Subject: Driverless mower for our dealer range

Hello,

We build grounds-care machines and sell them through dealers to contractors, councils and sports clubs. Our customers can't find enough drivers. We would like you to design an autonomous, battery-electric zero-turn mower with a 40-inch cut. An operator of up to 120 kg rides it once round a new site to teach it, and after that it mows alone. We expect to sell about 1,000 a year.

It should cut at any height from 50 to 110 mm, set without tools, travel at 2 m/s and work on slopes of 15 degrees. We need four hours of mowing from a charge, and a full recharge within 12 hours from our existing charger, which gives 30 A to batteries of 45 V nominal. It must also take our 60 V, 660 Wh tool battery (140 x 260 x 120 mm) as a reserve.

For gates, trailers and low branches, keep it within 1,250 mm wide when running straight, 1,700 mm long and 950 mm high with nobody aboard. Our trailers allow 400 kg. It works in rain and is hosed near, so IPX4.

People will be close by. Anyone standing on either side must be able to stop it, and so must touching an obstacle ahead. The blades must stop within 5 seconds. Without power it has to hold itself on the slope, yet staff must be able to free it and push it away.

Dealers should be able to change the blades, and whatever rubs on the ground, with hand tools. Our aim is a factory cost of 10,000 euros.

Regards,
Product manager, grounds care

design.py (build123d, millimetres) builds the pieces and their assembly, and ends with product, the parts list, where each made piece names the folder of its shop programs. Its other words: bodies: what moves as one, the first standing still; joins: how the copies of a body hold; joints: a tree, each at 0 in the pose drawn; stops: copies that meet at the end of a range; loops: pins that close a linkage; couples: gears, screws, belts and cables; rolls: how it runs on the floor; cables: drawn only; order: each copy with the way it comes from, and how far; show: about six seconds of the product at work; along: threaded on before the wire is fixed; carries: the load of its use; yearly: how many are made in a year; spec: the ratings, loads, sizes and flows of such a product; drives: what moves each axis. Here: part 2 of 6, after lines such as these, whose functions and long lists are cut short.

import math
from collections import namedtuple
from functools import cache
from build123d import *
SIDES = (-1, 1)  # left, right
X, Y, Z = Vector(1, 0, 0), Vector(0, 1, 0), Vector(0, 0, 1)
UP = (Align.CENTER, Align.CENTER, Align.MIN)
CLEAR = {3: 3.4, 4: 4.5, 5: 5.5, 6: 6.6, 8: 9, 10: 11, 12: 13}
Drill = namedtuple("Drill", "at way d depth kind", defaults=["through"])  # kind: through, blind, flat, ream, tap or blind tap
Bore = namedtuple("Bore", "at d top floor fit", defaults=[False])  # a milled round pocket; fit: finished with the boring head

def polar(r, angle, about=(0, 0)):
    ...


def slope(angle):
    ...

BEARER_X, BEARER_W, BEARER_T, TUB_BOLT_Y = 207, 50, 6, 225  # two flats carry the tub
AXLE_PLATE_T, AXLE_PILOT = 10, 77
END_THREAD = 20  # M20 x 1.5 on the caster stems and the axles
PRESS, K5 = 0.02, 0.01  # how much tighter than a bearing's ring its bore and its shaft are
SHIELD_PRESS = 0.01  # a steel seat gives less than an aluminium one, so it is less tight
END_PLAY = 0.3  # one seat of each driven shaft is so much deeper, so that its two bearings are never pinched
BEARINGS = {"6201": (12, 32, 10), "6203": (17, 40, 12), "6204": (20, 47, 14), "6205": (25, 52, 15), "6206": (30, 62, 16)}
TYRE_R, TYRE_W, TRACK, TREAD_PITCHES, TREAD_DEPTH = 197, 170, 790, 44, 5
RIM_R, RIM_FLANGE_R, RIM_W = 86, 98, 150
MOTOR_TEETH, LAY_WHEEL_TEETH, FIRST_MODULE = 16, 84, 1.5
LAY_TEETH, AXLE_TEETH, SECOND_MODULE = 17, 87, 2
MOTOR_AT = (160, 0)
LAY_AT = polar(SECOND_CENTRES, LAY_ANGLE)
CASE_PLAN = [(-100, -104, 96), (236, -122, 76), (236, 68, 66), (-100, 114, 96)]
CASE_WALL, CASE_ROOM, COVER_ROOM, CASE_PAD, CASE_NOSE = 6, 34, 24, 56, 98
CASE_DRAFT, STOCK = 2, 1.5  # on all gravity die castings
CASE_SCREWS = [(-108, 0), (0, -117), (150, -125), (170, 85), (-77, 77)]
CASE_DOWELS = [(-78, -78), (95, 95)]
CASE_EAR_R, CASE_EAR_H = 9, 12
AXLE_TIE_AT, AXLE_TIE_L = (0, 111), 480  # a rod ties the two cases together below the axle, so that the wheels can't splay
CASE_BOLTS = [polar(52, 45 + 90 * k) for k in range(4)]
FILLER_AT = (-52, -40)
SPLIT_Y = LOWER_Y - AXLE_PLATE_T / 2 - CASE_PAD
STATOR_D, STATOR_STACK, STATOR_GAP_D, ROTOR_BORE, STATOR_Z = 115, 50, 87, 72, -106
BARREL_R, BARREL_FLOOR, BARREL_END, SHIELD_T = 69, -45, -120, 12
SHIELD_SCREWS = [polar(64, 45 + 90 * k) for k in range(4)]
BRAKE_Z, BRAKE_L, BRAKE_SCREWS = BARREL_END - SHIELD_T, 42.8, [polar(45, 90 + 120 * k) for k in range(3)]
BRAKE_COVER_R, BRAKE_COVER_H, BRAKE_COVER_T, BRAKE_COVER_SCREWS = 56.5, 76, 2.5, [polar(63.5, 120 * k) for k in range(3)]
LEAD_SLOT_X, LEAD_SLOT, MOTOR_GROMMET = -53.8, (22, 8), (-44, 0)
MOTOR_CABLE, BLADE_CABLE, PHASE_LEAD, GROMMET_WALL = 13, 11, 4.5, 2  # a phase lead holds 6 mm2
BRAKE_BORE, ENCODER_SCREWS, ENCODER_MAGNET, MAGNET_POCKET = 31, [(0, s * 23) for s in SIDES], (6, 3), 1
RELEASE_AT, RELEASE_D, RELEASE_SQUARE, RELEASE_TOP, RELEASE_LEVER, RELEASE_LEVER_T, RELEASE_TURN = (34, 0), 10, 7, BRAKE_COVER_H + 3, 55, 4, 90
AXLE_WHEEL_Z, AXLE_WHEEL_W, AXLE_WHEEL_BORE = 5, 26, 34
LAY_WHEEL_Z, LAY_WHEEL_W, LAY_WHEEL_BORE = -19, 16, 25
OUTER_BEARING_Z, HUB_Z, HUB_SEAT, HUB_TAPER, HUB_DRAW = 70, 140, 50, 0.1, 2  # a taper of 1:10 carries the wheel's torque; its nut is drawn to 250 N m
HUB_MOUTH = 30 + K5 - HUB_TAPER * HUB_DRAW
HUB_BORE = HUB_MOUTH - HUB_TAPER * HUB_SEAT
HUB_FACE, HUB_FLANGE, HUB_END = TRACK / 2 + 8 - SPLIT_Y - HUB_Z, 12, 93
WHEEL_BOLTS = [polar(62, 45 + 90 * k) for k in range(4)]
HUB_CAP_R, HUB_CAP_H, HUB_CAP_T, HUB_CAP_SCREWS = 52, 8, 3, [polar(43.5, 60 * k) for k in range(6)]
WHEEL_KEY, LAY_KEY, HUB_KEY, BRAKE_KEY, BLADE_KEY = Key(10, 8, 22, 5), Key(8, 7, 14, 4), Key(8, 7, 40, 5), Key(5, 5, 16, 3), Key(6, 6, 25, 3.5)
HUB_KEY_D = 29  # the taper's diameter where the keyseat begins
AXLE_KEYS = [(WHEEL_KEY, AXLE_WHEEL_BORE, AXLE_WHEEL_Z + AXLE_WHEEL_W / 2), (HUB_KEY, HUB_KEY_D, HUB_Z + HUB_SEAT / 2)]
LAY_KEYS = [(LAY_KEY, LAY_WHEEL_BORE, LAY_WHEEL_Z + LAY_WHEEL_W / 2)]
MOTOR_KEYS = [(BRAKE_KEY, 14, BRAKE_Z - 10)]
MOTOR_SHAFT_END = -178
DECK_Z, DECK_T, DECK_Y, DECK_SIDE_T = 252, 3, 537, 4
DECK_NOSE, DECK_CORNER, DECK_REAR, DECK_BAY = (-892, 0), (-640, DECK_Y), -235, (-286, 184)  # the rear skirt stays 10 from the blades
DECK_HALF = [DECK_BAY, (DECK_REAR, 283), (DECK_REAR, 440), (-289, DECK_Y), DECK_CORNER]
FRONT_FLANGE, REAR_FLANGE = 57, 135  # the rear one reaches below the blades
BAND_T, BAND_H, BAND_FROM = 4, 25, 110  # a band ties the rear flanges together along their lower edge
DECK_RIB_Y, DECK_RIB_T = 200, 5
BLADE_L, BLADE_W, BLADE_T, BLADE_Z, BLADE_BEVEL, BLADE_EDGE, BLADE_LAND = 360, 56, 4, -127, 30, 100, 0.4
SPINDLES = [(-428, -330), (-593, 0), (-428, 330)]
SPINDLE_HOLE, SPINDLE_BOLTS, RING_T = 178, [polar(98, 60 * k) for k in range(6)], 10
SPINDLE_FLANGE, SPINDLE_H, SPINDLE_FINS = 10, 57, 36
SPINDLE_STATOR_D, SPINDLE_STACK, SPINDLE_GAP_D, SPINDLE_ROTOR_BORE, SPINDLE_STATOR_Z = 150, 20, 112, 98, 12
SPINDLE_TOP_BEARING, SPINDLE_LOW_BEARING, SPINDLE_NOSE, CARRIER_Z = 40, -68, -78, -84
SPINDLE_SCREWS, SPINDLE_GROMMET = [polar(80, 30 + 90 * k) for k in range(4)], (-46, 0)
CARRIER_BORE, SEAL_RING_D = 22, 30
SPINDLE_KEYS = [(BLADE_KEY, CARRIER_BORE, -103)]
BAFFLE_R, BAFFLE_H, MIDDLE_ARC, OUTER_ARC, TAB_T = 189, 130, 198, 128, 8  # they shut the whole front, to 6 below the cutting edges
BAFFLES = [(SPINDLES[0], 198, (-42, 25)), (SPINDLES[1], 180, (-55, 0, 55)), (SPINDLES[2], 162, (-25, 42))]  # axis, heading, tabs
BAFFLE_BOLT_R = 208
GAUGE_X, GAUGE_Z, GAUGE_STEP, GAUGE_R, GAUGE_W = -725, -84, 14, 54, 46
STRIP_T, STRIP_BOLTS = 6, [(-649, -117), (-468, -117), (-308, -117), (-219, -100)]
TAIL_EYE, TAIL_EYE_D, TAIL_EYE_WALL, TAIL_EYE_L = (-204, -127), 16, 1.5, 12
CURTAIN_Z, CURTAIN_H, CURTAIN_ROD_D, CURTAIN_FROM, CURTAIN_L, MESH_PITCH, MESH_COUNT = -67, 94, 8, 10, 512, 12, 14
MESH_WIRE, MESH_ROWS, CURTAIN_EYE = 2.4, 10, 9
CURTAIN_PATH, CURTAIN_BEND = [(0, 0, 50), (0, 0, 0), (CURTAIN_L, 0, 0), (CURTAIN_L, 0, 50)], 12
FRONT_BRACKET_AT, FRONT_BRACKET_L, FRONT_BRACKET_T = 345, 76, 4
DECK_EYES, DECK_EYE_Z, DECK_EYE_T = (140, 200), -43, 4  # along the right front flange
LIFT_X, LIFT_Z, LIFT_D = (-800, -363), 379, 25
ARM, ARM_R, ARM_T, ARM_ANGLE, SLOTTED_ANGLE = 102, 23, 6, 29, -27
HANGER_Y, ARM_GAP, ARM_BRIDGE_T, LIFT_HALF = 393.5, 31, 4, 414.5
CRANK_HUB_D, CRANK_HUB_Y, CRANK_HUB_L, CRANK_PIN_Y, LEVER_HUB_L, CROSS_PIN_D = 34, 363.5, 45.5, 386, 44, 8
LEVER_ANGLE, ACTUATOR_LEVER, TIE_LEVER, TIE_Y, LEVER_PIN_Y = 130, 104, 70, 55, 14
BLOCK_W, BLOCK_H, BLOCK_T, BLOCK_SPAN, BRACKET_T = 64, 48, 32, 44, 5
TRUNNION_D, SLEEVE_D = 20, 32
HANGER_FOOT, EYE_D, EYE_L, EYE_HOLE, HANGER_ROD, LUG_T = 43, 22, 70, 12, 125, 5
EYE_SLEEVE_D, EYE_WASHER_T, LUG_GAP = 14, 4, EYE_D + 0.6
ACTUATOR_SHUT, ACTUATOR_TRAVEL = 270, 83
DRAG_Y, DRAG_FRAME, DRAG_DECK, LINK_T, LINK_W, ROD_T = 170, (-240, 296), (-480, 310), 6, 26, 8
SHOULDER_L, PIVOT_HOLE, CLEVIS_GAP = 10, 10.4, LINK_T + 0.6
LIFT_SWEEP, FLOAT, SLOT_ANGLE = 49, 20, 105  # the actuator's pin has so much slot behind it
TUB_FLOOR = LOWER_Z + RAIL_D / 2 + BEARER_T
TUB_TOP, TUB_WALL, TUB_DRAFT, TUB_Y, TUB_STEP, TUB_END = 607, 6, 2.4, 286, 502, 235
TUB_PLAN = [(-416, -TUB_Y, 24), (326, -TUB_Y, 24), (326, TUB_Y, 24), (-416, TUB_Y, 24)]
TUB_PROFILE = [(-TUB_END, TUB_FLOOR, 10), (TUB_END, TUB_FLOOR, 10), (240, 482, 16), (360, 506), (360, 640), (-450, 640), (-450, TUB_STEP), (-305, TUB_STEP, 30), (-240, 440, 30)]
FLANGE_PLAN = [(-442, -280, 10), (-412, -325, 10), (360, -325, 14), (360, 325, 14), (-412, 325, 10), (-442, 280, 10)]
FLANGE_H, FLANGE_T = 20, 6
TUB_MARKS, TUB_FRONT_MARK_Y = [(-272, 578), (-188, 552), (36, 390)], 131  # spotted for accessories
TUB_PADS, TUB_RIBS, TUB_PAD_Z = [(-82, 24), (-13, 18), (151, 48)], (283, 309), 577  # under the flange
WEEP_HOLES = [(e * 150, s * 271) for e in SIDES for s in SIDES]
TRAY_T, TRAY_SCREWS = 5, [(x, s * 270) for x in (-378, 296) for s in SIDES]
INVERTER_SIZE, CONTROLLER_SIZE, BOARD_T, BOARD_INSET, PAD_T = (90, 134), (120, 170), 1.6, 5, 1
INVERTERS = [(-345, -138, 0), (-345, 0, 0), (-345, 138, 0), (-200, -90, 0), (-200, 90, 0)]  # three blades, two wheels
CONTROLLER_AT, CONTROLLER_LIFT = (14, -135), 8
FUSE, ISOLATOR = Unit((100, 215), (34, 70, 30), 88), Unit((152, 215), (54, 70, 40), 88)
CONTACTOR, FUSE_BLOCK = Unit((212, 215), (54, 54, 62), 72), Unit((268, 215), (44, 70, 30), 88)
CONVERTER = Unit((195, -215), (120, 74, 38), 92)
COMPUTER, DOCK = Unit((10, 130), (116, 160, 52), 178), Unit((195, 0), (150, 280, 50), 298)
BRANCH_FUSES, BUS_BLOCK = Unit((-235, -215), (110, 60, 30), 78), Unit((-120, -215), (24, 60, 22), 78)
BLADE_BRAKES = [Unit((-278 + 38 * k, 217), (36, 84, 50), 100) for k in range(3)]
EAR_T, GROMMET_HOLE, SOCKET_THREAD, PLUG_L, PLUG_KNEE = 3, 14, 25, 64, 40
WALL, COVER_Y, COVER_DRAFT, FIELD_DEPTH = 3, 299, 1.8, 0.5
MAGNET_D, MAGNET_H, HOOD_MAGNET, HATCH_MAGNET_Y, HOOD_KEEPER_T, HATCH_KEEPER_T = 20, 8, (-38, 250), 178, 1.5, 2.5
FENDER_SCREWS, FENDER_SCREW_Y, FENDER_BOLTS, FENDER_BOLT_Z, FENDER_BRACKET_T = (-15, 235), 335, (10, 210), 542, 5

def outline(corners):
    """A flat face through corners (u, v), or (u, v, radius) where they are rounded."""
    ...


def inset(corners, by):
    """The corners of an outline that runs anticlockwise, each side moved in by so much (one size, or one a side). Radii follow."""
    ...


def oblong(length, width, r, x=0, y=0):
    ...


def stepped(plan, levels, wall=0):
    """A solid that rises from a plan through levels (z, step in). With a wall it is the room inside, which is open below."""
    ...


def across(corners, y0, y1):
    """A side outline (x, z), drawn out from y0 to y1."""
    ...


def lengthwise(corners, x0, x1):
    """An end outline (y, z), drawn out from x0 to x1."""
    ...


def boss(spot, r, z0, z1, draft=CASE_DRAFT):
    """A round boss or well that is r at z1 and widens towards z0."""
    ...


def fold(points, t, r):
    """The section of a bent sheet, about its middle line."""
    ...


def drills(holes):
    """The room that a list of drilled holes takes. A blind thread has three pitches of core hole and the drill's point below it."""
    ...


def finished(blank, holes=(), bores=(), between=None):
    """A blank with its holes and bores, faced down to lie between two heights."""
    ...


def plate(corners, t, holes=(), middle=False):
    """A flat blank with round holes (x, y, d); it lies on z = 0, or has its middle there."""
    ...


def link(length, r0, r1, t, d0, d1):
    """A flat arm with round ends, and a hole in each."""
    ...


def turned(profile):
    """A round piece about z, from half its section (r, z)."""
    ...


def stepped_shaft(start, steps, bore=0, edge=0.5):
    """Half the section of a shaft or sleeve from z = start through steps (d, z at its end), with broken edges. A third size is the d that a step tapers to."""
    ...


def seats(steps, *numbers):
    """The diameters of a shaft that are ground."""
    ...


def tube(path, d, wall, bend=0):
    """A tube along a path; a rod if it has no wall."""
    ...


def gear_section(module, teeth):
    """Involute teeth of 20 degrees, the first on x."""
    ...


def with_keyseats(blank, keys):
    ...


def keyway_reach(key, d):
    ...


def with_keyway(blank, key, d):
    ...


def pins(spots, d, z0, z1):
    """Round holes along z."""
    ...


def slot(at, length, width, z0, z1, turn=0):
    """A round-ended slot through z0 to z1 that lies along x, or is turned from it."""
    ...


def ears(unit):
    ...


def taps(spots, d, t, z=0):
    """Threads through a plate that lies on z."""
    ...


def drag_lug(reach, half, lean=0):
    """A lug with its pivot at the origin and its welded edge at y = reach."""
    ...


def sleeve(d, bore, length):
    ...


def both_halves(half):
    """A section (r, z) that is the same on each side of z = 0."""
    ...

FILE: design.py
# ======== Drive wheels and gear axles


def tread_row(count, duty, r, z0, z1, turn=0):
    """A ring of tread blocks."""
    blocks = [polar(r - sunk, turn + 360 / count * (k + part)) for k in range(count) for sunk, part in ((0, 0), (0, duty), (TREAD_DEPTH, duty), (TREAD_DEPTH, 1))]
    return Solid.extrude(Pos(0, 0, z0) * Face(Wire.make_polygon(blocks), [Wire.make_circle(r - TREAD_DEPTH - 7)]), Z * (z1 - z0))


def make_drive_tyre():
    """A turf tyre: five staggered rows of blocks between notched shoulders."""
    w, floor = TYRE_W / 2, TYRE_R - TREAD_DEPTH - 1
    with BuildPart() as tyre:
        add(turned(both_halves([(floor, 56), (floor - 3, 68), (floor - 9, 80), (floor - 20, w, 20), (140, w + 2, 120), (RIM_FLANGE_R, RIM_W / 2 - 4), (RIM_R, RIM_W / 2 - 4),
                                (RIM_R, RIM_W / 2 - 14), (140, w - 8, 40), (floor - 14, w - 18, 16)])))
        for k in range(-2, 3):
            add(tread_row(TREAD_PITCHES, 0.87, TYRE_R, 22 * k - 9.5, 22 * k + 9.5, 140 * k / TREAD_PITCHES), clean=False)
        for s in SIDES:
            add(tread_row(2 * TREAD_PITCHES, 0.7, TYRE_R - 1.5, s * 57, s * 69), clean=False)
            add(tread_row(2 * TREAD_PITCHES, 0.7, TYRE_R - 6, s * 69.5, s * 78), clean=False)
    return tyre.part


def make_drive_rim():
    w, disc = RIM_W / 2, HUB_Z + HUB_FACE + SPLIT_Y - TRACK / 2
    outside = [(80, 40), (RIM_R, 48), (RIM_R, w - 4), (RIM_FLANGE_R, w - 4), (RIM_FLANGE_R, w + 2, 2), (RIM_R + 6, w + 2, 3), (RIM_R + 4, w - 1), (RIM_R - 3, w - 1, 5), (RIM_R - 3, 49), (77, 41)]
    section = outside + [(77, disc + 4), (48.3, disc + 4), (48.3, disc), (77, disc)] + [(p[0], -p[1], *p[2:]) for p in outside[::-1]]
    return finished(turned(section), [Drill((*spot, disc), Z, CLEAR[12], 4) for spot in WHEEL_BOLTS])


HUB_BACK = HUB_FACE - HUB_FLANGE
HUB = [(HUB_MOUTH / 2 + 0.5, 0), (24, 0), (25, 1), (25, HUB_BACK - 4), (29, HUB_BACK), (73, HUB_BACK), (74, HUB_BACK + 1), (74, HUB_FACE), (48, HUB_FACE),
       (48, HUB_END - 1), (47, HUB_END), (39, HUB_END), (39, HUB_SEAT + 8), (22, HUB_SEAT + 8), (22, HUB_SEAT), (HUB_BORE / 2, HUB_SEAT), (HUB_MOUTH / 2 - HUB_TAPER / 4, 0.5)]
HUB_HOLES = taps(WHEEL_BOLTS, 12, HUB_FLANGE, HUB_BACK) + [Drill((*spot, HUB_END), -Z, 4, 9, "blind tap") for spot in HUB_CAP_SCREWS]


def make_wheel_hub():
    return finished(with_keyway(turned(HUB), HUB_KEY, HUB_KEY_D), HUB_HOLES)


def hub_cap_skin(wall=0):
    return turned([(0, -1 if wall else 0), (37 - wall, -1 if wall else 0), (36.7 - wall, 6 - wall * 0.6), (34 - wall * 0.6, HUB_CAP_H - wall), (0, HUB_CAP_H - wall)])


def make_hub_cap():
    with BuildPart() as cap:
        Cylinder(HUB_CAP_R, HUB_CAP_T, align=UP)
        with PolarLocations(HUB_CAP_R + 7, 12, 15):
            Cylinder(10, HUB_CAP_T, align=UP, mode=Mode.SUBTRACT)
        add(hub_cap_skin())
        add([hub_cap_skin(HUB_CAP_T), *pins(HUB_CAP_SCREWS, CLEAR[4], 0, HUB_CAP_T)], mode=Mode.SUBTRACT)
    return cap.part


def case_half(room, way):
    """The pan and the ears of the gear case (way 1) or its cover (way -1), with stock on the joint."""
    taper = lambda z: abs(z) * slope(CASE_DRAFT)
    with BuildPart() as half:
        add(stepped(CASE_PLAN, [(-way * STOCK, 0), (way * (room + 3), taper(room + 4)), (way * (room + 7), taper(room) + 4)]))
        add([boss(spot, CASE_EAR_R + 2, -way * STOCK, way * CASE_EAR_H) for spot in CASE_SCREWS + CASE_DOWELS])
        add(boss(AXLE_TIE_AT, CASE_EAR_R + 5, -way * STOCK, way * CASE_EAR_H))
    return half.part, stepped(CASE_PLAN, [(-way * 3, CASE_WALL), (way * (room - 2), CASE_WALL + taper(room + 1)), (way * room, CASE_WALL + taper(room) + 2)])


CASE_BORES = [Bore((0, 0), 62 - PRESS, CASE_ROOM, OUTER_BEARING_Z + 16, True), Bore((0, 0), 47, OUTER_BEARING_Z + 16, CASE_NOSE, True),
              Bore(LAY_AT, 47 - PRESS, CASE_ROOM, CASE_ROOM + 14, True), Bore(LAY_AT, 36, CASE_ROOM + 14, CASE_ROOM + 15.5)]
CASE_JOINT_HOLES = ([Drill((*spot, 0), Z, 6, CASE_EAR_H, "tap") for spot in CASE_SCREWS] + [Drill((*spot, 0), Z, 6, CASE_EAR_H, "ream") for spot in CASE_DOWELS]
                    + [Drill((*AXLE_TIE_AT, 0), Z, CLEAR[10], CASE_EAR_H)])
CASE_PAD_HOLES = [Drill((*spot, CASE_PAD), -Z, 10, CASE_PAD - CASE_ROOM, "tap") for spot in CASE_BOLTS]


def gear_case_casting():
    pan, room = case_half(CASE_ROOM, 1)
    with BuildPart() as case:
        add(pan)
        add([boss((0, 0), AXLE_PILOT / 2 + STOCK, CASE_ROOM, CASE_NOSE), boss(LAY_AT, 29, CASE_ROOM, CASE_PAD - 2)])
        add([Rot(0, 0, heading((0, 0), spot)) * stepped(oblong(46, 26, 12.5, 42), [(CASE_ROOM, -0.8), (CASE_PAD + STOCK, 0)]) for spot in CASE_BOLTS])
        add([room, boss((0, 0), 27.5, CASE_ROOM - 1, OUTER_BEARING_Z + 14), boss(LAY_AT, 21, CASE_ROOM - 1, CASE_ROOM + 12)], mode=Mode.SUBTRACT)
        add(boss((0, 0), 21, OUTER_BEARING_Z + 13, CASE_NOSE + 1), mode=Mode.SUBTRACT)
    return case.part


def make_gear_case():
    """The gears run in fluid grease, and the joint with the cover takes a liquid gasket. The nose is the pilot that carries the load into the axle plate."""
    with BuildPart() as case:
        add(gear_case_casting())
        add(Pos(0, 0, CASE_PAD) * make_ring(AXLE_PILOT, 140, CASE_NOSE), mode=Mode.SUBTRACT)
    return finished(case.part, CASE_JOINT_HOLES + CASE_PAD_HOLES, CASE_BORES, (0, 200))


AXLE_SEAT, LAY_SEAT = (-COVER_ROOM - BEARINGS[size][2] - END_PLAY for size in ("6205", "6204"))
PINION_SEAT = BARREL_FLOOR + BEARINGS["6204"][2] + END_PLAY
COVER_BORES = [Bore((0, 0), 52 - PRESS, -COVER_ROOM, AXLE_SEAT, True), Bore((0, 0), 42, AXLE_SEAT, AXLE_SEAT - 1.2),
               Bore(LAY_AT, 47 - PRESS, -COVER_ROOM, LAY_SEAT, True), Bore(LAY_AT, 36, LAY_SEAT, LAY_SEAT - 1.2)]
BARREL_BORES = [Bore(MOTOR_AT, STATOR_D + 0.05, BARREL_END, STATOR_Z + STATOR_STACK), Bore(MOTOR_AT, 47 - PRESS, BARREL_FLOOR, PINION_SEAT, True), Bore(MOTOR_AT, 38, PINION_SEAT, -COVER_ROOM)]
COVER_JOINT_HOLES = ([Drill((*spot, 0), -Z, CLEAR[6], CASE_EAR_H) for spot in CASE_SCREWS] + [Drill((*spot, 0), -Z, 6.02, CASE_EAR_H, "ream") for spot in CASE_DOWELS]
                     + [Drill((*FILLER_AT, -COVER_ROOM), -Z, 10, 7, "tap"), Drill((*AXLE_TIE_AT, 0), -Z, CLEAR[10], CASE_EAR_H)])
BARREL_HOLES = [Drill((MOTOR_AT[0] + x, y, BARREL_END), Z, 5, 15, "blind tap") for x, y in SHIELD_SCREWS]


def gear_cover_casting():
    """The cover carries the motor's barrel."""
    pan, room = case_half(COVER_ROOM, -1)
    with BuildPart() as cover:
        add(pan)
        add([boss((0, 0), 31, -COVER_ROOM, -COVER_ROOM - 22), boss(LAY_AT, 29, -COVER_ROOM, -COVER_ROOM - 21), boss(MOTOR_AT, BARREL_R - 6.5, -COVER_ROOM, BARREL_END - STOCK, 1)])
        add([boss((MOTOR_AT[0] + x, y), 5.2, -COVER_ROOM, BARREL_END - STOCK, 1) for x, y in SHIELD_SCREWS])
        add([room, boss((0, 0), 23.5, 1 - COVER_ROOM, -COVER_ROOM - 13), boss(LAY_AT, 21, 1 - COVER_ROOM, -COVER_ROOM - 12)], mode=Mode.SUBTRACT)
        add([boss(MOTOR_AT, 55, BARREL_END - 3, -COVER_ROOM - 8, 1) - [boss(spot, 29, -COVER_ROOM, BARREL_FLOOR) for spot in (MOTOR_AT, LAY_AT)], boss(MOTOR_AT, 16.5, BARREL_FLOOR - 1, 1 - COVER_ROOM)], mode=Mode.SUBTRACT)
    return cover.part


def make_gear_cover():
    return finished(gear_cover_casting(), COVER_JOINT_HOLES + BARREL_HOLES, COVER_BORES + BARREL_BORES, (BARREL_END, 0))


def tip_d(module, teeth):
    return module * (teeth + 2)


AXLE_STEPS = [(25 + K5, -COVER_ROOM), (32, AXLE_WHEEL_Z), (AXLE_WHEEL_BORE + 0.05, AXLE_WHEEL_Z + AXLE_WHEEL_W), (39, OUTER_BEARING_Z), (30 + K5, HUB_Z - HUB_DRAW),
              (30 + K5, HUB_Z + HUB_SEAT - HUB_DRAW + 0.5, 30 + K5 - HUB_TAPER * HUB_SEAT), (17.6, HUB_Z + HUB_SEAT + 2.5), (END_THREAD, HUB_Z + HUB_SEAT + 28)]
AXLE, AXLE_SEATS = stepped_shaft(-COVER_ROOM - 15, AXLE_STEPS), seats(AXLE_STEPS, 0, 2, 4, 5)


def make_wheel_axle():
    return with_keyseats(turned(AXLE), AXLE_KEYS)


def with_teeth(profile, module, teeth, z0, z1):
    with BuildPart() as pinion:
        add(turned(profile))
        with BuildSketch(Plane.XY.offset(z0)):
            Circle(tip_d(module, teeth) / 2 + 1)
            add(gear_section(module, teeth), mode=Mode.SUBTRACT)
        extrude(amount=z1 - z0, mode=Mode.SUBTRACT)
    return pinion.part


def gear_wheel(module, teeth, bore, width, key, holes=()):
    with BuildSketch() as openings:
        Circle(bore / 2)
        Rectangle(keyway_reach(key, bore), key.w, align=(Align.MIN, Align.CENTER))
        for hole in holes:
            with Locations(hole.at[:2]):
                Circle(hole.d / 2)
    with BuildPart() as wheel:
        extrude(Face(gear_section(module, teeth).outer_wire(), openings.wires()), amount=width, dir=Z, clean=False)
    return wheel.part


def wheel_blank(module, teeth, bore, width):
    return stepped_shaft(0, [(tip_d(module, teeth), width)], bore, 0.2)


AXLE_WHEEL = wheel_blank(SECOND_MODULE, AXLE_TEETH, AXLE_WHEEL_BORE, AXLE_WHEEL_W)
AXLE_WHEEL_HOLES = [Drill((*polar(52, 30 + 60 * k), AXLE_WHEEL_W), -Z, 25, AXLE_WHEEL_W) for k in range(6)]
LAY_WHEEL = wheel_blank(FIRST_MODULE, LAY_WHEEL_TEETH, LAY_WHEEL_BORE, LAY_WHEEL_W)
LAY_PINION, MOTOR_PINION = (LAY_WHEEL_Z + LAY_WHEEL_W, CASE_ROOM - 1), (BARREL_FLOOR + 14, -2)
LAY_STEPS = [(20 + K5, -COVER_ROOM), (LAY_WHEEL_BORE + 0.03, LAY_PINION[0]), (tip_d(SECOND_MODULE, LAY_TEETH), LAY_PINION[1]), (27, CASE_ROOM), (20 + K5, CASE_ROOM + 14)]
LAYSHAFT, LAY_SEATS = stepped_shaft(-COVER_ROOM - 14, LAY_STEPS), seats(LAY_STEPS, 0, 1)
MOTOR_STEPS = [(13.98, BARREL_END - 8), (17 + K5, BARREL_END + 4), (19.04, BARREL_FLOOR), (20 + K5, MOTOR_PINION[0]), (tip_d(FIRST_MODULE, MOTOR_TEETH), MOTOR_PINION[1])]
MOTOR_SHAFT, MOTOR_SEATS = stepped_shaft(MOTOR_SHAFT_END, MOTOR_STEPS, edge=0.4), seats(MOTOR_STEPS, 0, 1, 2, 3)
MOTOR_SHAFT_HOLES = [Drill((0, 0, MOTOR_SHAFT_END), Z, ENCODER_MAGNET[0] + 0.1, MAGNET_POCKET, "blind")]  # it centres the encoder's diametral magnet, which stands proud so that the steel doesn't short its field


def make_axle_wheel():
    return gear_wheel(SECOND_MODULE, AXLE_TEETH, AXLE_WHEEL_BORE, AXLE_WHEEL_W, WHEEL_KEY, AXLE_WHEEL_HOLES)


def make_lay_wheel():
    return gear_wheel(FIRST_MODULE, LAY_WHEEL_TEETH, LAY_WHEEL_BORE, LAY_WHEEL_W, LAY_KEY)


def make_layshaft():
    return with_keyseats(with_teeth(LAYSHAFT, SECOND_MODULE, LAY_TEETH, *LAY_PINION), LAY_KEYS)


def make_motor_shaft():
    return finished(with_keyseats(with_teeth(MOTOR_SHAFT, FIRST_MODULE, MOTOR_TEETH, *MOTOR_PINION), MOTOR_KEYS), MOTOR_SHAFT_HOLES)


ROTOR_HUB = stepped_shaft(STATOR_Z - 2, [(ROTOR_BORE - 0.04, STATOR_Z + STATOR_STACK + 2), (ROTOR_BORE + 4, STATOR_Z + STATOR_STACK + 4), (27, BARREL_FLOOR)], 19)


def make_rotor_hub():
    return turned(ROTOR_HUB)


MOTOR_SHIELD = [(16, -SHIELD_T), (BARREL_R - 0.5, -SHIELD_T), (BARREL_R, 0.5 - SHIELD_T), (BARREL_R, 0), (STATOR_D / 2, 0), (STATOR_D / 2, 3.5), (STATOR_D / 2 - 0.5, 4), (20.5, 4), (20 - SHIELD_PRESS / 2, 3.5), (20 - SHIELD_PRESS / 2, -8), (16, -8)]
MOTOR_SHIELD_HOLES = ([Drill((*spot, -SHIELD_T), Z, CLEAR[5], SHIELD_T) for spot in SHIELD_SCREWS] + [Drill((*spot, -SHIELD_T), Z, 4, SHIELD_T, "tap") for spot in BRAKE_COVER_SCREWS]
                      + [Drill((*spot, -SHIELD_T), Z, 5, SHIELD_T + 4, "tap") for spot in BRAKE_SCREWS])


def make_motor_shield():
    """Steel, since the brake's disc rubs on its back. The stator's leads pass through the slot."""
    with BuildPart() as shield:
        add(turned(MOTOR_SHIELD))
        add(slot((LEAD_SLOT_X, 0), *LEAD_SLOT, -SHIELD_T, 4, 90), mode=Mode.SUBTRACT)
    return finished(shield.part, MOTOR_SHIELD_HOLES)


def make_lead_liner():
    with BuildPart() as liner:
        add(slot((0, 0), *(size - 0.1 for size in LEAD_SLOT), 0, SHIELD_T, 90))
        add(slot((0, 0), *(size - 2 for size in LEAD_SLOT), 0, SHIELD_T, 90), mode=Mode.SUBTRACT)
    return liner.part


def brake_cover_skin(wall=0):
    """A cup with a channel on one side, in which the leads pass the brake."""
    foot, top = -1 if wall else 0, BRAKE_COVER_H - wall
    with BuildPart() as skin:
        add(boss((0, 0), BRAKE_COVER_R - wall, foot, top, 1.5))
        add(stepped(oblong(24, 36, 7, -50), [(foot, wall - (top - foot) * slope(1.5)), (top, wall)]))
    return skin.part


def make_brake_cover():
    """Its rim takes a liquid gasket. It has screws of its own, so that the shield's screws bear on steel."""
    with BuildPart() as cover:
        add(brake_cover_skin())
        with PolarLocations(BRAKE_COVER_R + 4, len(BRAKE_COVER_SCREWS)):
            add(stepped(oblong(17, 13, 5), [(0, 0), (WALL, 0.1)]))
        add([brake_cover_skin(BRAKE_COVER_T), *pins(BRAKE_COVER_SCREWS, CLEAR[4], 0, WALL)], mode=Mode.SUBTRACT)
        add([*pins([MOTOR_GROMMET], MOTOR_CABLE + 2 * GROMMET_WALL, 60, BRAKE_COVER_H), *pins([RELEASE_AT], GROMMET_HOLE, 60, BRAKE_COVER_H)], mode=Mode.SUBTRACT)
    return cover.part


def make_stator(d, stack, gap_d):
    """A frameless motor's laminations with their end windings."""
    with BuildPart() as stator:
        Cylinder(d / 2, stack, align=UP)
        chamfer(stator.edges().filter_by(GeomType.CIRCLE), 0.5)
        for z in (-3, stack + 3):
            with Locations((0, 0, z)), PolarLocations((d + gap_d) / 4 - 1, 24):
                Box((d - gap_d) / 2 - 6, gap_d / 9.5, 6)
        Cylinder(gap_d / 2, stack, align=UP, mode=Mode.SUBTRACT)
    return stator.part


def make_rotor(gap_d, stack, bore):
    with BuildPart() as rotor:
        with Locations((0, 0, stack / 2)):
            Cylinder(gap_d / 2 - 0.6, stack + 4)
            Cylinder(bore / 2, stack + 4, mode=Mode.SUBTRACT)
            chamfer(rotor.edges().filter_by(GeomType.CIRCLE).group_by(SortBy.RADIUS)[0], 0.5)
            with PolarLocations(gap_d / 2, 20):
                Box(7, 0.8, stack + 4, mode=Mode.SUBTRACT)  # between the magnets
    return rotor.part


def make_brake_body():
    """Its bore centres the encoder; two pins end the turn of its release spindle."""
    screws, (x, y) = [(u, -v) for u, v in BRAKE_SCREWS], RELEASE_AT
    with BuildPart() as body:
        add(turned([(BRAKE_BORE / 2, 7.2), (51.5, 7.2), (51.5, BRAKE_L - 1), (50.5, BRAKE_L), (BRAKE_BORE / 2, BRAKE_L)]))
        add(pins(screws, 9, 0, 8) + pins([(x - 4, y + 9), (x + 9, y - 4)], 4, BRAKE_L - 1, BRAKE_L + 5))
        add(pins(screws, 5.3, 0, BRAKE_L) + pins(ENCODER_SCREWS, 3, BRAKE_L - 7, BRAKE_L) + pins([RELEASE_AT], RELEASE_D + 0.1, BRAKE_L - 20, BRAKE_L), mode=Mode.SUBTRACT)
    return body.part

def make_brake_release():
    """A quarter turn lifts the brake's armature over a cam and holds it off, so that the mower can be pushed. The cam is left off"""
    top = RELEASE_TOP + RELEASE_LEVER_T - 0.2
    with BuildPart() as spindle:
        add(pins([(0, 0)], RELEASE_D, BRAKE_L - 20, RELEASE_TOP))
        add([Pos(0, 0, BRAKE_L + 0.5) * plate(oblong(4, 13, 0, y=6.5), 4), Pos(0, 0, RELEASE_TOP) * plate(oblong(RELEASE_SQUARE, RELEASE_SQUARE, 0.5), top - RELEASE_TOP)])
        add(pins([(0, 0)], 5, top - 10, top), mode=Mode.SUBTRACT)
    return spindle.part


def make_release_lever():
    with BuildPart() as lever:
        add(plate(oblong(18, RELEASE_LEVER + 18, 8, y=RELEASE_LEVER / 2), RELEASE_LEVER_T))
        add(plate(oblong(RELEASE_SQUARE + 0.2, RELEASE_SQUARE + 0.2, 0), RELEASE_LEVER_T), mode=Mode.SUBTRACT)
    return lever.part


def make_encoder():
    """Its spigot sits in the brake's bore, and its chip lies 1.5 behind the magnet."""
    r, chip = BRAKE_BORE / 2 - 0.05, BRAKE_Z - MOTOR_SHAFT_END - BRAKE_L + ENCODER_MAGNET[1] - MAGNET_POCKET + 1.5
    with BuildPart() as encoder:
        add(plate(oblong(12, 56, 5), EAR_T, [(*spot, CLEAR[3]) for spot in ENCODER_SCREWS]))
        add(turned([(0, -4), (r - 0.5, -4), (r, -3.5), (r, 0), (18, 0), (18, 13), (0, 13)]))
        add(pins([(0, 0)], 18, -4, chip), mode=Mode.SUBTRACT)
    return encoder.part


def make_brake_disc():
    return with_keyway(turned([(7, 0), (39.5, 0), (39.5, 7), (15, 7), (15, 20), (7, 20)]), BRAKE_KEY, 14)


# ======== Deck

DECK_PLAN = [(x, -y) for x, y in DECK_HALF[::-1]] + DECK_HALF + [DECK_NOSE]
DECK_FLANGES = [0, *[REAR_FLANGE] * 3, 0, *[REAR_FLANGE] * 3, 0, FRONT_FLANGE, FRONT_FLANGE]  # how deep each side of the plan is folded down
BAFFLE_BOLTS = [polar(BAFFLE_BOLT_R, heading + a, axis) for axis, heading, tabs in BAFFLES for a in tabs]


def make_deck_shell():
    top = inset(DECK_PLAN, [2 * DECK_T if deep else 0 for deep in DECK_FLANGES])
    with BuildPart() as deck:
        with BuildSketch():
            add(outline(top))
            with Locations(*SPINDLES):
                Circle(SPINDLE_HOLE / 2, mode=Mode.SUBTRACT)
                with Locations(*SPINDLE_BOLTS):
                    Circle(CLEAR[8] / 2, mode=Mode.SUBTRACT)
            with Locations(*BAFFLE_BOLTS):
                Circle(CLEAR[8] / 2, mode=Mode.SUBTRACT)
        extrude(amount=DECK_T, dir=-Z)
        for a, b, deep in zip(top, top[1:] + top[:1], DECK_FLANGES):
            if deep:
                relief = (Vector(*b) - Vector(*a)).normalized() * DECK_T
                start, edge = Vector(*a) + relief, Vector(*b) - Vector(*a) - relief * 2
                section = outline([(0, 0), (0, -DECK_T), (DECK_T, -DECK_T, DECK_T), (DECK_T, -deep), (2 * DECK_T, -deep), (2 * DECK_T, 0, 2 * DECK_T)])
                add(Solid.extrude(Plane(start, x_dir=edge.cross(Z), z_dir=-edge) * section, edge))
    return deck.part


def make_deck_side():
    corners = [(-742, -126, 8), (-230, -140), (-190, -140, 10), (-192, -116, 6), (-208, -101), (-214, -87), (-246, -38, 10), (-287, -25), (-287, 2, 4), (-637, 2, 4), (-637, -45), (-742, -73, 10)]
    holes = [(GAUGE_X, GAUGE_Z - k * GAUGE_STEP, PIVOT_HOLE) for k in range(3)] + [(*spot, CLEAR[8]) for spot in STRIP_BOLTS] + [(*TAIL_EYE, TAIL_EYE_D + 0.2)]
    return plate(corners, DECK_SIDE_T, holes, middle=True)


def make_tail_eye():
    return tube([(0, 0, 0), (0, 0, TAIL_EYE_L)], TAIL_EYE_D, TAIL_EYE_WALL)


def make_deck_back():
    return plate(oblong(2 * DECK_BAY[1] - 16, REAR_FLANGE - DECK_T, 2, y=-(REAR_FLANGE + DECK_T) / 2), DECK_T)


def make_skirt_band():
    """The right one; the left is the same turned over."""
    edge = inset(DECK_PLAN, -BAND_T / 2)[len(DECK_HALF):2 * len(DECK_HALF) - 1]
    end = Vector(*edge[-1]) + (Vector(*edge[-2]) - Vector(*edge[-1])).normalized() * 8
    with BuildPart() as band:
        extrude(fold([(edge[0][0], BAND_FROM), *edge[:-1], (end.X, end.Y)], BAND_T, BAND_T), amount=BAND_H / 2, both=True)
    return band.part


def make_deck_rib():
    return plate([(-760, 0), (-582, 0), (-582, 40, 4), (-640, 40, 20), (-760, 26, 4)], DECK_RIB_T, [(-616, 22, 14), (-722, 16, 14)], middle=True)


def make_wear_strip():
    corners = [(-677, -126, 3), (-633, -146, 10), (-268, -149, 2), (-268, -136), (-218, -134, 3), (-218, -114), (-207, -108, 4), (-207, -88, 4), (-262, -90, 3), (-262, -106)]
    corners += [corner for x in (-290, -390, -490, -610) for corner in ((x + 20, -106), (x + 18, -101), (x - 18, -101), (x - 20, -106))] + [(-675, -106, 4)]
    return plate(corners, STRIP_T, [(*spot, CLEAR[8]) for spot in STRIP_BOLTS], middle=True)


RING_TAPS = taps(SPINDLE_BOLTS, 8, RING_T)


def make_motor_ring():
    with BuildPart() as ring:
        with BuildSketch():
            Circle(110)
            Circle(SPINDLE_HOLE / 2, mode=Mode.SUBTRACT)
        extrude(amount=RING_T)
    return finished(ring.part, RING_TAPS)


def make_baffle(arc):
    """A rolled strip whose middle lies on x and whose upper edge lies on z = 0."""
    with BuildPart() as baffle:
        with BuildSketch(Plane.XZ.rotated((0, 0, -arc / 2))):
            with Locations((BAFFLE_R, 0)):
                Rectangle(DECK_T, BAFFLE_H, align=(Align.MIN, Align.MAX))
        revolve(axis=Axis.Z, revolution_arc=arc)
    return baffle.part


TAB_TAPS = taps([(0, 0)], 8, TAB_T)


def make_baffle_tab():
    back = BAFFLE_R + DECK_T - BAFFLE_BOLT_R
    return finished(plate([(back, -13), (13, -13, 8), (13, 13, 8), (back, 13)], TAB_T), TAB_TAPS)


def make_front_hanger_lug():
    z = -HANGER_FOOT
    return plate([(22, z), (80, z), (80, z + 28, 4), (28, z + 28, 6), (8, 15, 12), (-16, 12, 12), (-14, -14, 10)], LUG_T, [(0, 0, 10.5)], middle=True)


def make_rear_hanger_lug():
    z = -HANGER_FOOT
    return plate([(-52, z), (24, z), (22, -8, 10), (14, 15, 12), (-14, 15, 12), (-18, z + 26, 6), (-52, z + 24, 4)], LUG_T, [(0, 0, 10.5)], middle=True)


def make_deck_drag_lug():
    return drag_lug(DRAG_DECK[1] - DECK_Z, 40)


def make_front_bracket():
    """A channel on the deck's front, for a lashing strap or a further gauge wheel."""
    with BuildPart() as bracket:
        extrude(Plane.YZ * fold([(-26, -41), (-26, -2), (26, -2), (26, -41)], FRONT_BRACKET_T, FRONT_BRACKET_T), amount=FRONT_BRACKET_L, dir=-X)
        add(across([(1, 1), (-FRONT_BRACKET_L - 1, 1), (-FRONT_BRACKET_L - 1, -10), (-FRONT_BRACKET_L + 2, -24, 4), (-30, -40, 6), (1, -40)], -40, 40), mode=Mode.INTERSECT)
        add(drills([Drill((-16, -40, -24), Y, CLEAR[10], 80)]), mode=Mode.SUBTRACT)
    return bracket.part


def make_deck_eye():
    """It stands out from the flange, for a strap or a chain's hook."""
    with BuildPart() as eye:
        add(plate([(-16, -12, 5), (0, -12), (0, 12), (-16, 12, 5)], DECK_EYE_T, middle=True))
        add(slot((-8, 0), 14, 6, -DECK_EYE_T, DECK_EYE_T, 90), mode=Mode.SUBTRACT)
    return eye.part


def make_curtain_rod():
    return tube(CURTAIN_PATH, CURTAIN_ROD_D, 0, CURTAIN_BEND)


def make_curtain():
    """A section of chain-link mesh: each spiral hooks into its neighbours, and each pair but the first and last hangs on the rod by a closed eye."""
    half, top = 0.6 * MESH_WIRE, -CURTAIN_ROD_D / 2 - 2
    drop = (CURTAIN_H + top) / MESH_ROWS
    with BuildPart() as curtain:
        for k in range(2 * MESH_COUNT):
            line = [(MESH_PITCH / 2 * (k + (k + row + 1) % 2), top - drop * row) for row in range(MESH_ROWS + 1)]
            back = -0.3 if k % 2 else 0.3 - MESH_WIRE
            add(across([(x - half, z) for x, z in line] + [(x + half, z) for x, z in line[::-1]], back, back + MESH_WIRE), clean=False)
        eye = make_ring(CURTAIN_EYE, CURTAIN_EYE + 2 * MESH_WIRE, MESH_WIRE)
        add([Plane((MESH_PITCH * (k + 0.5) - MESH_WIRE / 2, 0, (CURTAIN_ROD_D - CURTAIN_EYE) / 2), z_dir=X) * eye for k in range(1, MESH_COUNT - 1)], clean=False)
    return curtain.part


GAUGE_SLEEVE = stepped_shaft(0, [(24, 3), (16, GAUGE_W + 4)], 10.2, 0.3)


def make_gauge_sleeve():
    return turned(GAUGE_SLEEVE)


def make_gauge_wheel():
    w = GAUGE_W / 2
    return turned(both_halves([(GAUGE_R, w, 14), (36, w, 3), (32, 8, 4), (17, 8, 3), (15, w), (8.15, w)]))


# ======== Blade motors

HOUSING_BORES = [Bore((0, 0), SPINDLE_STATOR_D + 0.05, 0, SPINDLE_STATOR_Z + SPINDLE_STACK), Bore((0, 0), 40 - PRESS, SPINDLE_TOP_BEARING, SPINDLE_TOP_BEARING + 12 + END_PLAY, True)]
HOUSING_HOLES = ([Drill((*spot, 0), Z, CLEAR[8], SPINDLE_FLANGE) for spot in SPINDLE_BOLTS] + [Drill((*spot, 0), Z, 5, 8, "blind tap") for spot in SPINDLE_SCREWS]
                 + [Drill((*SPINDLE_GROMMET, 0), Z, BLADE_CABLE + 2 * GROMMET_WALL, SPINDLE_H)])


def spindle_housing_casting():
    fin = across([(76, 9), (98, 9), (97, 38), (80, 46.5), (76, 46.5)], -3, 3) & lengthwise([(-2.7, 9), (2.7, 9), (1.35, 48), (-1.35, 48)], 70, 100)
    with BuildPart() as housing:
        add([boss((0, 0), 99, -STOCK, SPINDLE_FLANGE)] + [boss(spot, 10, -STOCK, SPINDLE_FLANGE) for spot in SPINDLE_BOLTS])
        add(turned([(0, 0), (83, 0), (81.4, 47), (66, SPINDLE_H), (0, SPINDLE_H)]))
        add([boss((0, 0), 28, SPINDLE_H - 1, SPINDLE_H + 2, 20)] + [boss(polar(75, 30 + 60 * k), 4.5, 46, SPINDLE_H - 2, 3) for k in range(6)])
        add([Rot(0, 0, 360 * k / SPINDLE_FINS) * fin for k in range(SPINDLE_FINS) if k % 6], clean=False)
        room = [(0, -3), (73.8, -3), (72.4, 43), (62, SPINDLE_H - 5), (27, SPINDLE_H - 5), (26, SPINDLE_TOP_BEARING), (18.5, SPINDLE_TOP_BEARING), (18, 50.5), (15.6, 50.5), (15.5, 53), (0, 53)]
        add(turned(room), mode=Mode.SUBTRACT)
    return housing.part


def make_spindle_housing():
    return finished(spindle_housing_casting(), HOUSING_HOLES, HOUSING_BORES, (0, 200))


SHIELD_R, SHIELD_FLANGE, SPIGOT_H = 87, 8, 4
SPINDLE_SHIELD_BORES = [Bore((0, 0), 52 - PRESS, SPINDLE_LOW_BEARING + 17, SPINDLE_LOW_BEARING, True), Bore((0, 0), 40, SPINDLE_LOW_BEARING, SPINDLE_NOSE, True)]
SPINDLE_SHIELD_HOLES = [Drill((*spot, 0), -Z, CLEAR[5], SHIELD_FLANGE) for spot in SPINDLE_SCREWS]


def spindle_shield_casting(stock=STOCK):
    r = SPINDLE_STATOR_D / 2 + stock
    outside = [(18, SPINDLE_NOSE), (31, SPINDLE_NOSE), (32.5, -52), (50, -SHIELD_FLANGE, 8), (SHIELD_R - 0.3, -SHIELD_FLANGE), (SHIELD_R, stock), (r, stock), (r - stock / 10, SPIGOT_H)]
    return turned(outside + [(69, SPIGOT_H), (68.5, -2), (45, -2, 6), (27, -51), (24.5, -51), (24, SPINDLE_LOW_BEARING + STOCK), (18.5, SPINDLE_LOW_BEARING + STOCK)])


def make_spindle_shield():
    return finished(spindle_shield_casting(0), SPINDLE_SHIELD_HOLES, SPINDLE_SHIELD_BORES)


SPINDLE_END = BLADE_Z + BLADE_T + 2
SPINDLE_STEPS = [(CARRIER_BORE - 0.03, CARRIER_Z + 1), (25 + K5, SPINDLE_LOW_BEARING + 15), (32, SPINDLE_STATOR_Z - 4), (28.05, SPINDLE_STATOR_Z + SPINDLE_STACK + 2), (23, SPINDLE_TOP_BEARING), (17 + K5, SPINDLE_TOP_BEARING + 12)]
SPINDLE, SPINDLE_SEATS = stepped_shaft(SPINDLE_END, SPINDLE_STEPS), seats(SPINDLE_STEPS, 0, 1, 3, 5)
SPINDLE_HOLES = [Drill((0, 0, SPINDLE_END), Z, 10, 26, "blind tap")]
SPINDLE_ROTOR_HUB = stepped_shaft(SPINDLE_STATOR_Z - 4, [(SPINDLE_ROTOR_BORE + 4, SPINDLE_STATOR_Z - 2), (SPINDLE_ROTOR_BORE - 0.04, SPINDLE_STATOR_Z + SPINDLE_STACK + 2)], 28)
CARRIER = [(11.5, BLADE_Z + BLADE_T), (27.5, BLADE_Z + BLADE_T), (28, BLADE_Z + BLADE_T + 0.5), (28, CARRIER_Z - 14), (37, CARRIER_Z - 4), (37, SPINDLE_NOSE + 6), (33.5, SPINDLE_NOSE + 6),
           (33.5, CARRIER_Z), (11.5, CARRIER_Z), (CARRIER_BORE / 2, CARRIER_Z - 0.5), (CARRIER_BORE / 2, BLADE_Z + BLADE_T + 0.5)]


def make_spindle():
    return finished(with_keyseats(turned(SPINDLE), SPINDLE_KEYS), SPINDLE_HOLES)


def make_spindle_rotor_hub():
    return turned(SPINDLE_ROTOR_HUB)


def make_seal_ring():
    return turned(sleeve(SEAL_RING_D, BEARINGS["6205"][0], SPINDLE_LOW_BEARING - CARRIER_Z))


def make_blade_carrier():
    """The blade's bolt clamps it, the seal's ring and the bearing against the spindle's collar. Its cup keeps grass from winding on to the spindle."""
    return with_keyway(turned(CARRIER), BLADE_KEY, CARRIER_BORE)


WING_Y, WING_L, WING_ANGLE, BLADE_TIP = 2, 76, 30, math.sqrt((BLADE_L / 2) ** 2 - (BLADE_W / 2) ** 2)


def blade_blank():
    """It turns clockwise as seen from above, which tightens its bolt. Each end has a lift wing behind its edge."""
    wing = fold([(WING_Y - 10, BLADE_T / 2), (WING_Y, BLADE_T / 2), (WING_Y + 22, BLADE_T / 2 + 22 * slope(WING_ANGLE))], BLADE_T, 2.5 * BLADE_T)
    with BuildPart() as blade:
        add(plate(oblong(2 * BLADE_TIP, BLADE_W, 0), BLADE_T, [(0, 0, 10.2)]))
        for turn in (0, 180):
            add(Rot(0, 0, turn) * Solid.extrude(outline(oblong(2 * WING_L + 10, 2 * (BLADE_W / 2 - WING_Y + 8), 2, BLADE_TIP, BLADE_W / 2)), Z * BLADE_T), mode=Mode.SUBTRACT)
            add(Rot(0, 0, turn) * Solid.extrude(Plane.YZ.offset(BLADE_TIP) * wing, -X * WING_L))
    return blade.part


def make_blade():
    land, w = BLADE_LAND, -BLADE_W / 2
    bevel = lengthwise([(w, land), (w, BLADE_T + 1), (w + (BLADE_T + 1 - land) / slope(BLADE_BEVEL), BLADE_T + 1)], BLADE_TIP - BLADE_EDGE, BLADE_TIP + 1)
    with BuildPart() as blade:
        add(blade_blank())
        add([bevel, Rot(0, 0, 180) * bevel], mode=Mode.SUBTRACT)
    return blade.part


# ======== Deck lift

LIFT_SHAFT_HOLES = [Drill((LIFT_D / 2, y, 0), -X, CROSS_PIN_D, LIFT_D) for y in (-CRANK_PIN_Y, -LEVER_PIN_Y, TIE_Y + LEVER_PIN_Y, CRANK_PIN_Y)]
LIFT_SHAFT_HOLES += [Drill((0, s * LIFT_HALF, 0), -Y * s, 10, 15.5, "blind tap") for s in SIDES]


def make_lift_shaft():
    return finished(tube([(0, -LIFT_HALF, 0), (0, LIFT_HALF, 0)], LIFT_D, 0), LIFT_SHAFT_HOLES)


CRANK_HUB, LEVER_HUB = sleeve(CRANK_HUB_D, LIFT_D + 0.1, CRANK_HUB_L), sleeve(CRANK_HUB_D, LIFT_D + 0.1, LEVER_HUB_L)
CRANK_HUB_HOLES = [Drill((CRANK_HUB_D / 2, 0, CRANK_PIN_Y - CRANK_HUB_Y), -X, CROSS_PIN_D, CRANK_HUB_D)]
LEVER_HUB_HOLES = [Drill((CRANK_HUB_D / 2, 0, LEVER_HUB_L / 2 + LEVER_PIN_Y), -X, CROSS_PIN_D, CRANK_HUB_D)]


def make_crank_hub():
    return finished(turned(CRANK_HUB), CRANK_HUB_HOLES)


def make_lever_hub():
    return finished(turned(LEVER_HUB), LEVER_HUB_HOLES)


def make_inner_arm():
    return link(ARM, ARM_R, ARM_R, ARM_T, CRANK_HUB_D + 0.3, TRUNNION_D + 0.4)


def make_outer_arm():
    return link(ARM, ARM_R, ARM_R, ARM_T, LIFT_D + 0.3, TRUNNION_D + 0.4)


def make_slotted_arm():
    """It sits outside each front crank and carries no load."""
    with BuildPart() as arm:
        add(link(ARM, ARM_R, ARM_R, ARM_T, LIFT_D + 0.3, 0))
        with BuildSketch():
            with Locations((ARM, 0)):
                SlotOverall(26, 18, rotation=90 - SLOTTED_ANGLE)
        extrude(amount=ARM_T, both=True, mode=Mode.SUBTRACT)
    return arm.part


def make_arm_bridge():
    return plate(oblong(46, ARM_GAP, 1), ARM_BRIDGE_T)


def make_actuator_lever():
    """The deck's weight keeps the pin in the slot's front end; when a gauge wheel meets a hump, the deck rises and the pin slides back."""
    with BuildPart() as lever:
        add(link(ACTUATOR_LEVER, ARM_R, 14, LINK_T, CRANK_HUB_D + 0.3, 0))
        for width, mode in ((27, Mode.ADD), (PIVOT_HOLE, Mode.SUBTRACT)):
            with BuildSketch():
                with Locations(polar(FLOAT / 2, -SLOT_ANGLE, (ACTUATOR_LEVER, 0))):
                    SlotCenterToCenter(FLOAT, width, rotation=-SLOT_ANGLE)
            extrude(amount=LINK_T / 2, both=True, mode=mode)
    return lever.part


TIE_LEVER_TAP = taps([(TIE_LEVER, 0)], 8, LINK_T, -LINK_T / 2)


def make_tie_lever():
    return finished(link(TIE_LEVER, ARM_R, 14, LINK_T, CRANK_HUB_D + 0.3, 0), TIE_LEVER_TAP)


def make_tie_rod():
    return link(LIFT_X[1] - LIFT_X[0], LINK_W / 2, LINK_W / 2, ROD_T, PIVOT_HOLE, PIVOT_HOLE)


def make_drag_link():
    return link(math.dist(DRAG_FRAME, DRAG_DECK), LINK_W / 2, LINK_W / 2, ROD_T, PIVOT_HOLE, PIVOT_HOLE)


BLOCK_SECTION = [(u * (BLOCK_W / 2 - c), v * (BLOCK_H / 2 - 2 + c)) for u, v, c in ((-1, -1, 0), (-1, -1, 2), (1, -1, 2), (1, -1, 0), (1, 1, 0), (1, 1, 2), (-1, 1, 2), (-1, 1, 0))]
BLOCK_HOLES = [Drill((0, 0, BLOCK_T / 2), -Z, LIFT_D + 3, BLOCK_T, "ream")] + [Drill((s * BLOCK_SPAN / 2, BLOCK_H / 2, 0), -Y, CLEAR[8], BLOCK_H) for s in SIDES]


def make_shaft_block():
    return finished(plate(BLOCK_SECTION, BLOCK_T, middle=True), BLOCK_HOLES)


def make_shaft_bush():
    return turned([(LIFT_D / 2 + 0.05, -25), (LIFT_D / 2 + 1.5, -25), (LIFT_D / 2 + 1.5, 0), (17.5, 0), (17.5, 2), (LIFT_D / 2 + 0.05, 2)])


TRUNNION_HEAD = -ARM_GAP / 2 - ARM_T - 0.4
TRUNNION = stepped_shaft(TRUNNION_HEAD - 3, [(27, TRUNNION_HEAD), (TRUNNION_D, 28)])
TRUNNION_HOLES = [Drill((TRUNNION_D / 2, 0, 0), -X, 12, TRUNNION_D, "tap")]
TRUNNION_SLEEVE = stepped_shaft(-ARM_GAP / 2 + 0.3, [(SLEEVE_D, ARM_GAP / 2 - 0.3)], TRUNNION_D + 0.1)
TRUNNION_SLEEVE_HOLES = [Drill((SLEEVE_D / 2, 0, 0), -X, 12.2, SLEEVE_D)]
HANGER_EYE = stepped_shaft(-EYE_HOLE, [(EYE_D, EYE_L - EYE_HOLE)], edge=1)
HANGER_EYE_HOLES = [Drill((0, 0, EYE_L - EYE_HOLE), -Z, 12, 30, "blind tap"), Drill((0, EYE_D / 2, 0), -Y, EYE_SLEEVE_D, EYE_D)]
EYE_SLEEVE = sleeve(EYE_SLEEVE_D - 0.15, 10.5, LUG_GAP)


def make_trunnion():
    return finished(turned(TRUNNION), TRUNNION_HOLES)


def make_trunnion_sleeve():
    return finished(turned(TRUNNION_SLEEVE), TRUNNION_SLEEVE_HOLES)


def make_hanger_eye():
    return finished(turned(HANGER_EYE), HANGER_EYE_HOLES)


def make_eye_sleeve():
    """The bolt clamps it between the lugs, and the eye turns on it."""
    return turned(EYE_SLEEVE)


def make_actuator_housing():
    """Its rear pin lies along y at the origin; the rod leaves along z, and the motor lies at -x."""
    with BuildPart() as housing:
        add(Solid.extrude(Pos(0, 0, 20) * outline(oblong(98, 52, 25, -23)), Z * 43))
        add(across([(-14, -14, 13), (14, -14, 13), (14, 21), (-14, 21)], -14, 14))
        add([*pins([(0, 0)], 38, 60, 240), *pins([(-46, 0)], 42, 60, 155)])
        add(pins([(0, 0)], 25.3, 61, 250), mode=Mode.SUBTRACT)
        Box(40, CLEVIS_GAP, 36, mode=Mode.SUBTRACT)
        add(drills([Drill((0, -20, 0), Y, 10.2, 40)]), mode=Mode.SUBTRACT)
    return housing.part


def make_actuator_rod():
    """Its eye lies at the origin."""
    with BuildPart() as rod:
        add(pins([(0, 0)], 25, 65 - ACTUATOR_SHUT, 12))
        Box(40, CLEVIS_GAP, 80, mode=Mode.SUBTRACT)
        add(drills([Drill((0, -20, 0), Y, 10.2, 40)]), mode=Mode.SUBTRACT)
    return rod.part


# ======== Tub, battery and electronics


def tub_side(z):
    """How far the tub's side lies from the middle at this height."""
    return TUB_Y + (z - TUB_FLOOR) * slope(TUB_DRAFT)


def tub_skin(wall=0, top=TUB_TOP):
    lean = lambda z: wall - (z - TUB_FLOOR) * slope(TUB_DRAFT)
    return stepped(TUB_PLAN, [(TUB_FLOOR - 1, lean(TUB_FLOOR - 1)), (top, lean(top))]) & across(inset(TUB_PROFILE, wall), -400, 400)


def tub_room(top=TUB_TOP + 1):
    """The inside, less the four bosses for the tray's screws."""
    with BuildPart() as room:
        add(tub_skin(TUB_WALL, top))
        for x, y in TRAY_SCREWS:
            add(stepped(oblong(24, 60, 11, x, y + math.copysign(18, y)), [(TUB_TOP - 16, 1), (TUB_TOP, 0)]), mode=Mode.SUBTRACT)
    return room.part


def tub_outside():
    with BuildPart() as tub:
        add(stepped(FLANGE_PLAN, [(TUB_TOP - FLANGE_H, 0.7), (TUB_TOP, 0)]))
        add(stepped(FLANGE_PLAN, [(TUB_TOP - FLANGE_H - 1, 5.5), (TUB_TOP - FLANGE_T, 6.5)]), mode=Mode.SUBTRACT)
        add(tub_skin())
        for s in SIDES:  # two shallow flutes behind each wheel
            for x in (105, 170):
                add(Solid.make_loft([Pos(0, 0, z) * outline(oblong(w, 20, 2, x, s * (tub_side(z) + 8.2))).outer_wire() for z, w in ((TUB_FLOOR - 1, 36), (470, 28))], ruled=True), mode=Mode.SUBTRACT)
            for x, w in TUB_PADS:
                add(Solid.make_loft([Pos(0, 0, z) * outline(oblong(w + grow, 8, 2, x, s * (tub_side(z) - 2.5))).outer_wire() for z, grow in ((TUB_PAD_Z, 0), (TUB_TOP - 1, 2))], ruled=True))
            for x in TUB_RIBS:
                add(Solid.make_loft([Pos(0, 0, z) * outline(oblong(w, 2 * reach, 2, x, s * (tub_side(z) - 4 + reach))).outer_wire() for z, w, reach in ((TUB_PAD_Z, 5, 6), (TUB_TOP - 1, 7, 11))], ruled=True))
    return tub.part


def on_wall(spot, lean, out):
    """A place on one of the tub's walls, and the way out of it."""
    return Vector(spot), Vector(out) * math.cos(math.radians(lean)) - Z * math.sin(math.radians(lean))


FRONT_WALL = TUB_PLAN[0][0] - (550 - TUB_FLOOR) * slope(TUB_DRAFT)
LOW_FRONT, LOW_REAR = (math.degrees(math.atan2(5, top - TUB_FLOOR)) for top in (440, 482))  # how far the lower walls lean
GLANDS = [on_wall((FRONT_WALL, y, 550), TUB_DRAFT, -X) for y in (-45, 45)] + [(Vector(-340, 0, TUB_STEP), -Z), on_wall((TUB_END + 28 * slope(LOW_REAR), -60, TUB_FLOOR + 28), LOW_REAR, X)]
MOTOR_PORTS = [(Vector(-392, y, TUB_STEP), -Z) for y in (-25, 15, 95)] + [on_wall((-TUB_END - 39 * slope(LOW_FRONT), y, TUB_FLOOR + 39), LOW_FRONT, -X) for y in (70, 115)]  # three blades, two wheels
CHARGE_PORT = on_wall((TUB_PLAN[1][0] + (550 - TUB_FLOOR) * slope(TUB_DRAFT), 0, 550), TUB_DRAFT, X)
FENDER_BOLT_PLACES = [on_wall((x, s * tub_side(FENDER_BOLT_Z), FENDER_BOLT_Z), TUB_DRAFT, Y * s) for s in SIDES for x in FENDER_BOLTS]
TUB_BOLTS = [(e * BEARER_X, s * TUB_BOLT_Y) for e in SIDES for s in SIDES]
MARK_PLACES = [on_wall((x, s * tub_side(z), z), TUB_DRAFT, Y * s) for s in SIDES for x, z in TUB_MARKS] + [on_wall((FRONT_WALL, s * TUB_FRONT_MARK_Y, 550), TUB_DRAFT, -X) for s in SIDES]
TUB_HOLES = ([Drill((*spot, TUB_TOP), -Z, 6, 16, "tap") for spot in TRAY_SCREWS] + taps(TUB_BOLTS, 8, TUB_WALL, TUB_FLOOR)
             + [Drill(spot, -out, 20, TUB_WALL + 0.5, "tap") for spot, out in GLANDS + [CHARGE_PORT]] + [Drill(spot, -out, 6, TUB_WALL + 0.5, "tap") for spot, out in FENDER_BOLT_PLACES]
             + [Drill(spot, -out, SOCKET_THREAD, TUB_WALL + 0.5, "tap") for spot, out in MOTOR_PORTS] + [Drill((*spot, TUB_FLOOR), Z, 6, TUB_WALL) for spot in WEEP_HOLES]
             + [Drill(spot, -out, 7, 1.5, "blind") for spot, out in MARK_PLACES])


def make_tub():
    with BuildPart() as tub:
        add(tub_outside())
        add(tub_room(), mode=Mode.SUBTRACT)
    return finished(tub.part, TUB_HOLES)


def board_holes(size, at=(0, 0)):
    """One in each corner; the controller, which stands on posts, has two more between its plugs."""
    rows = (-1, 0, 1) if size == CONTROLLER_SIZE else SIDES
    return [(at[0] + u * (size[0] / 2 - BOARD_INSET), at[1] + v * (size[1] / 2 - BOARD_INSET)) for u in SIDES for v in rows]


INVERTER_SCREWS = [spot for at in INVERTERS for spot in board_holes(INVERTER_SIZE, at)]
TRAY_UNITS = [COMPUTER, DOCK, BRANCH_FUSES, BUS_BLOCK, *BLADE_BRAKES, FUSE, ISOLATOR, CONTACTOR, FUSE_BLOCK, CONVERTER]
UNIT_SCREWS = [spot for unit in TRAY_UNITS for spot in ears(unit)]
HOOD_MAGNETS = [(HOOD_MAGNET[0], s * HOOD_MAGNET[1]) for s in SIDES]
TRAY_TAPS = taps(INVERTER_SCREWS + board_holes(CONTROLLER_SIZE, CONTROLLER_AT), 3, TRAY_T) + taps(UNIT_SCREWS + HOOD_MAGNETS, 4, TRAY_T)
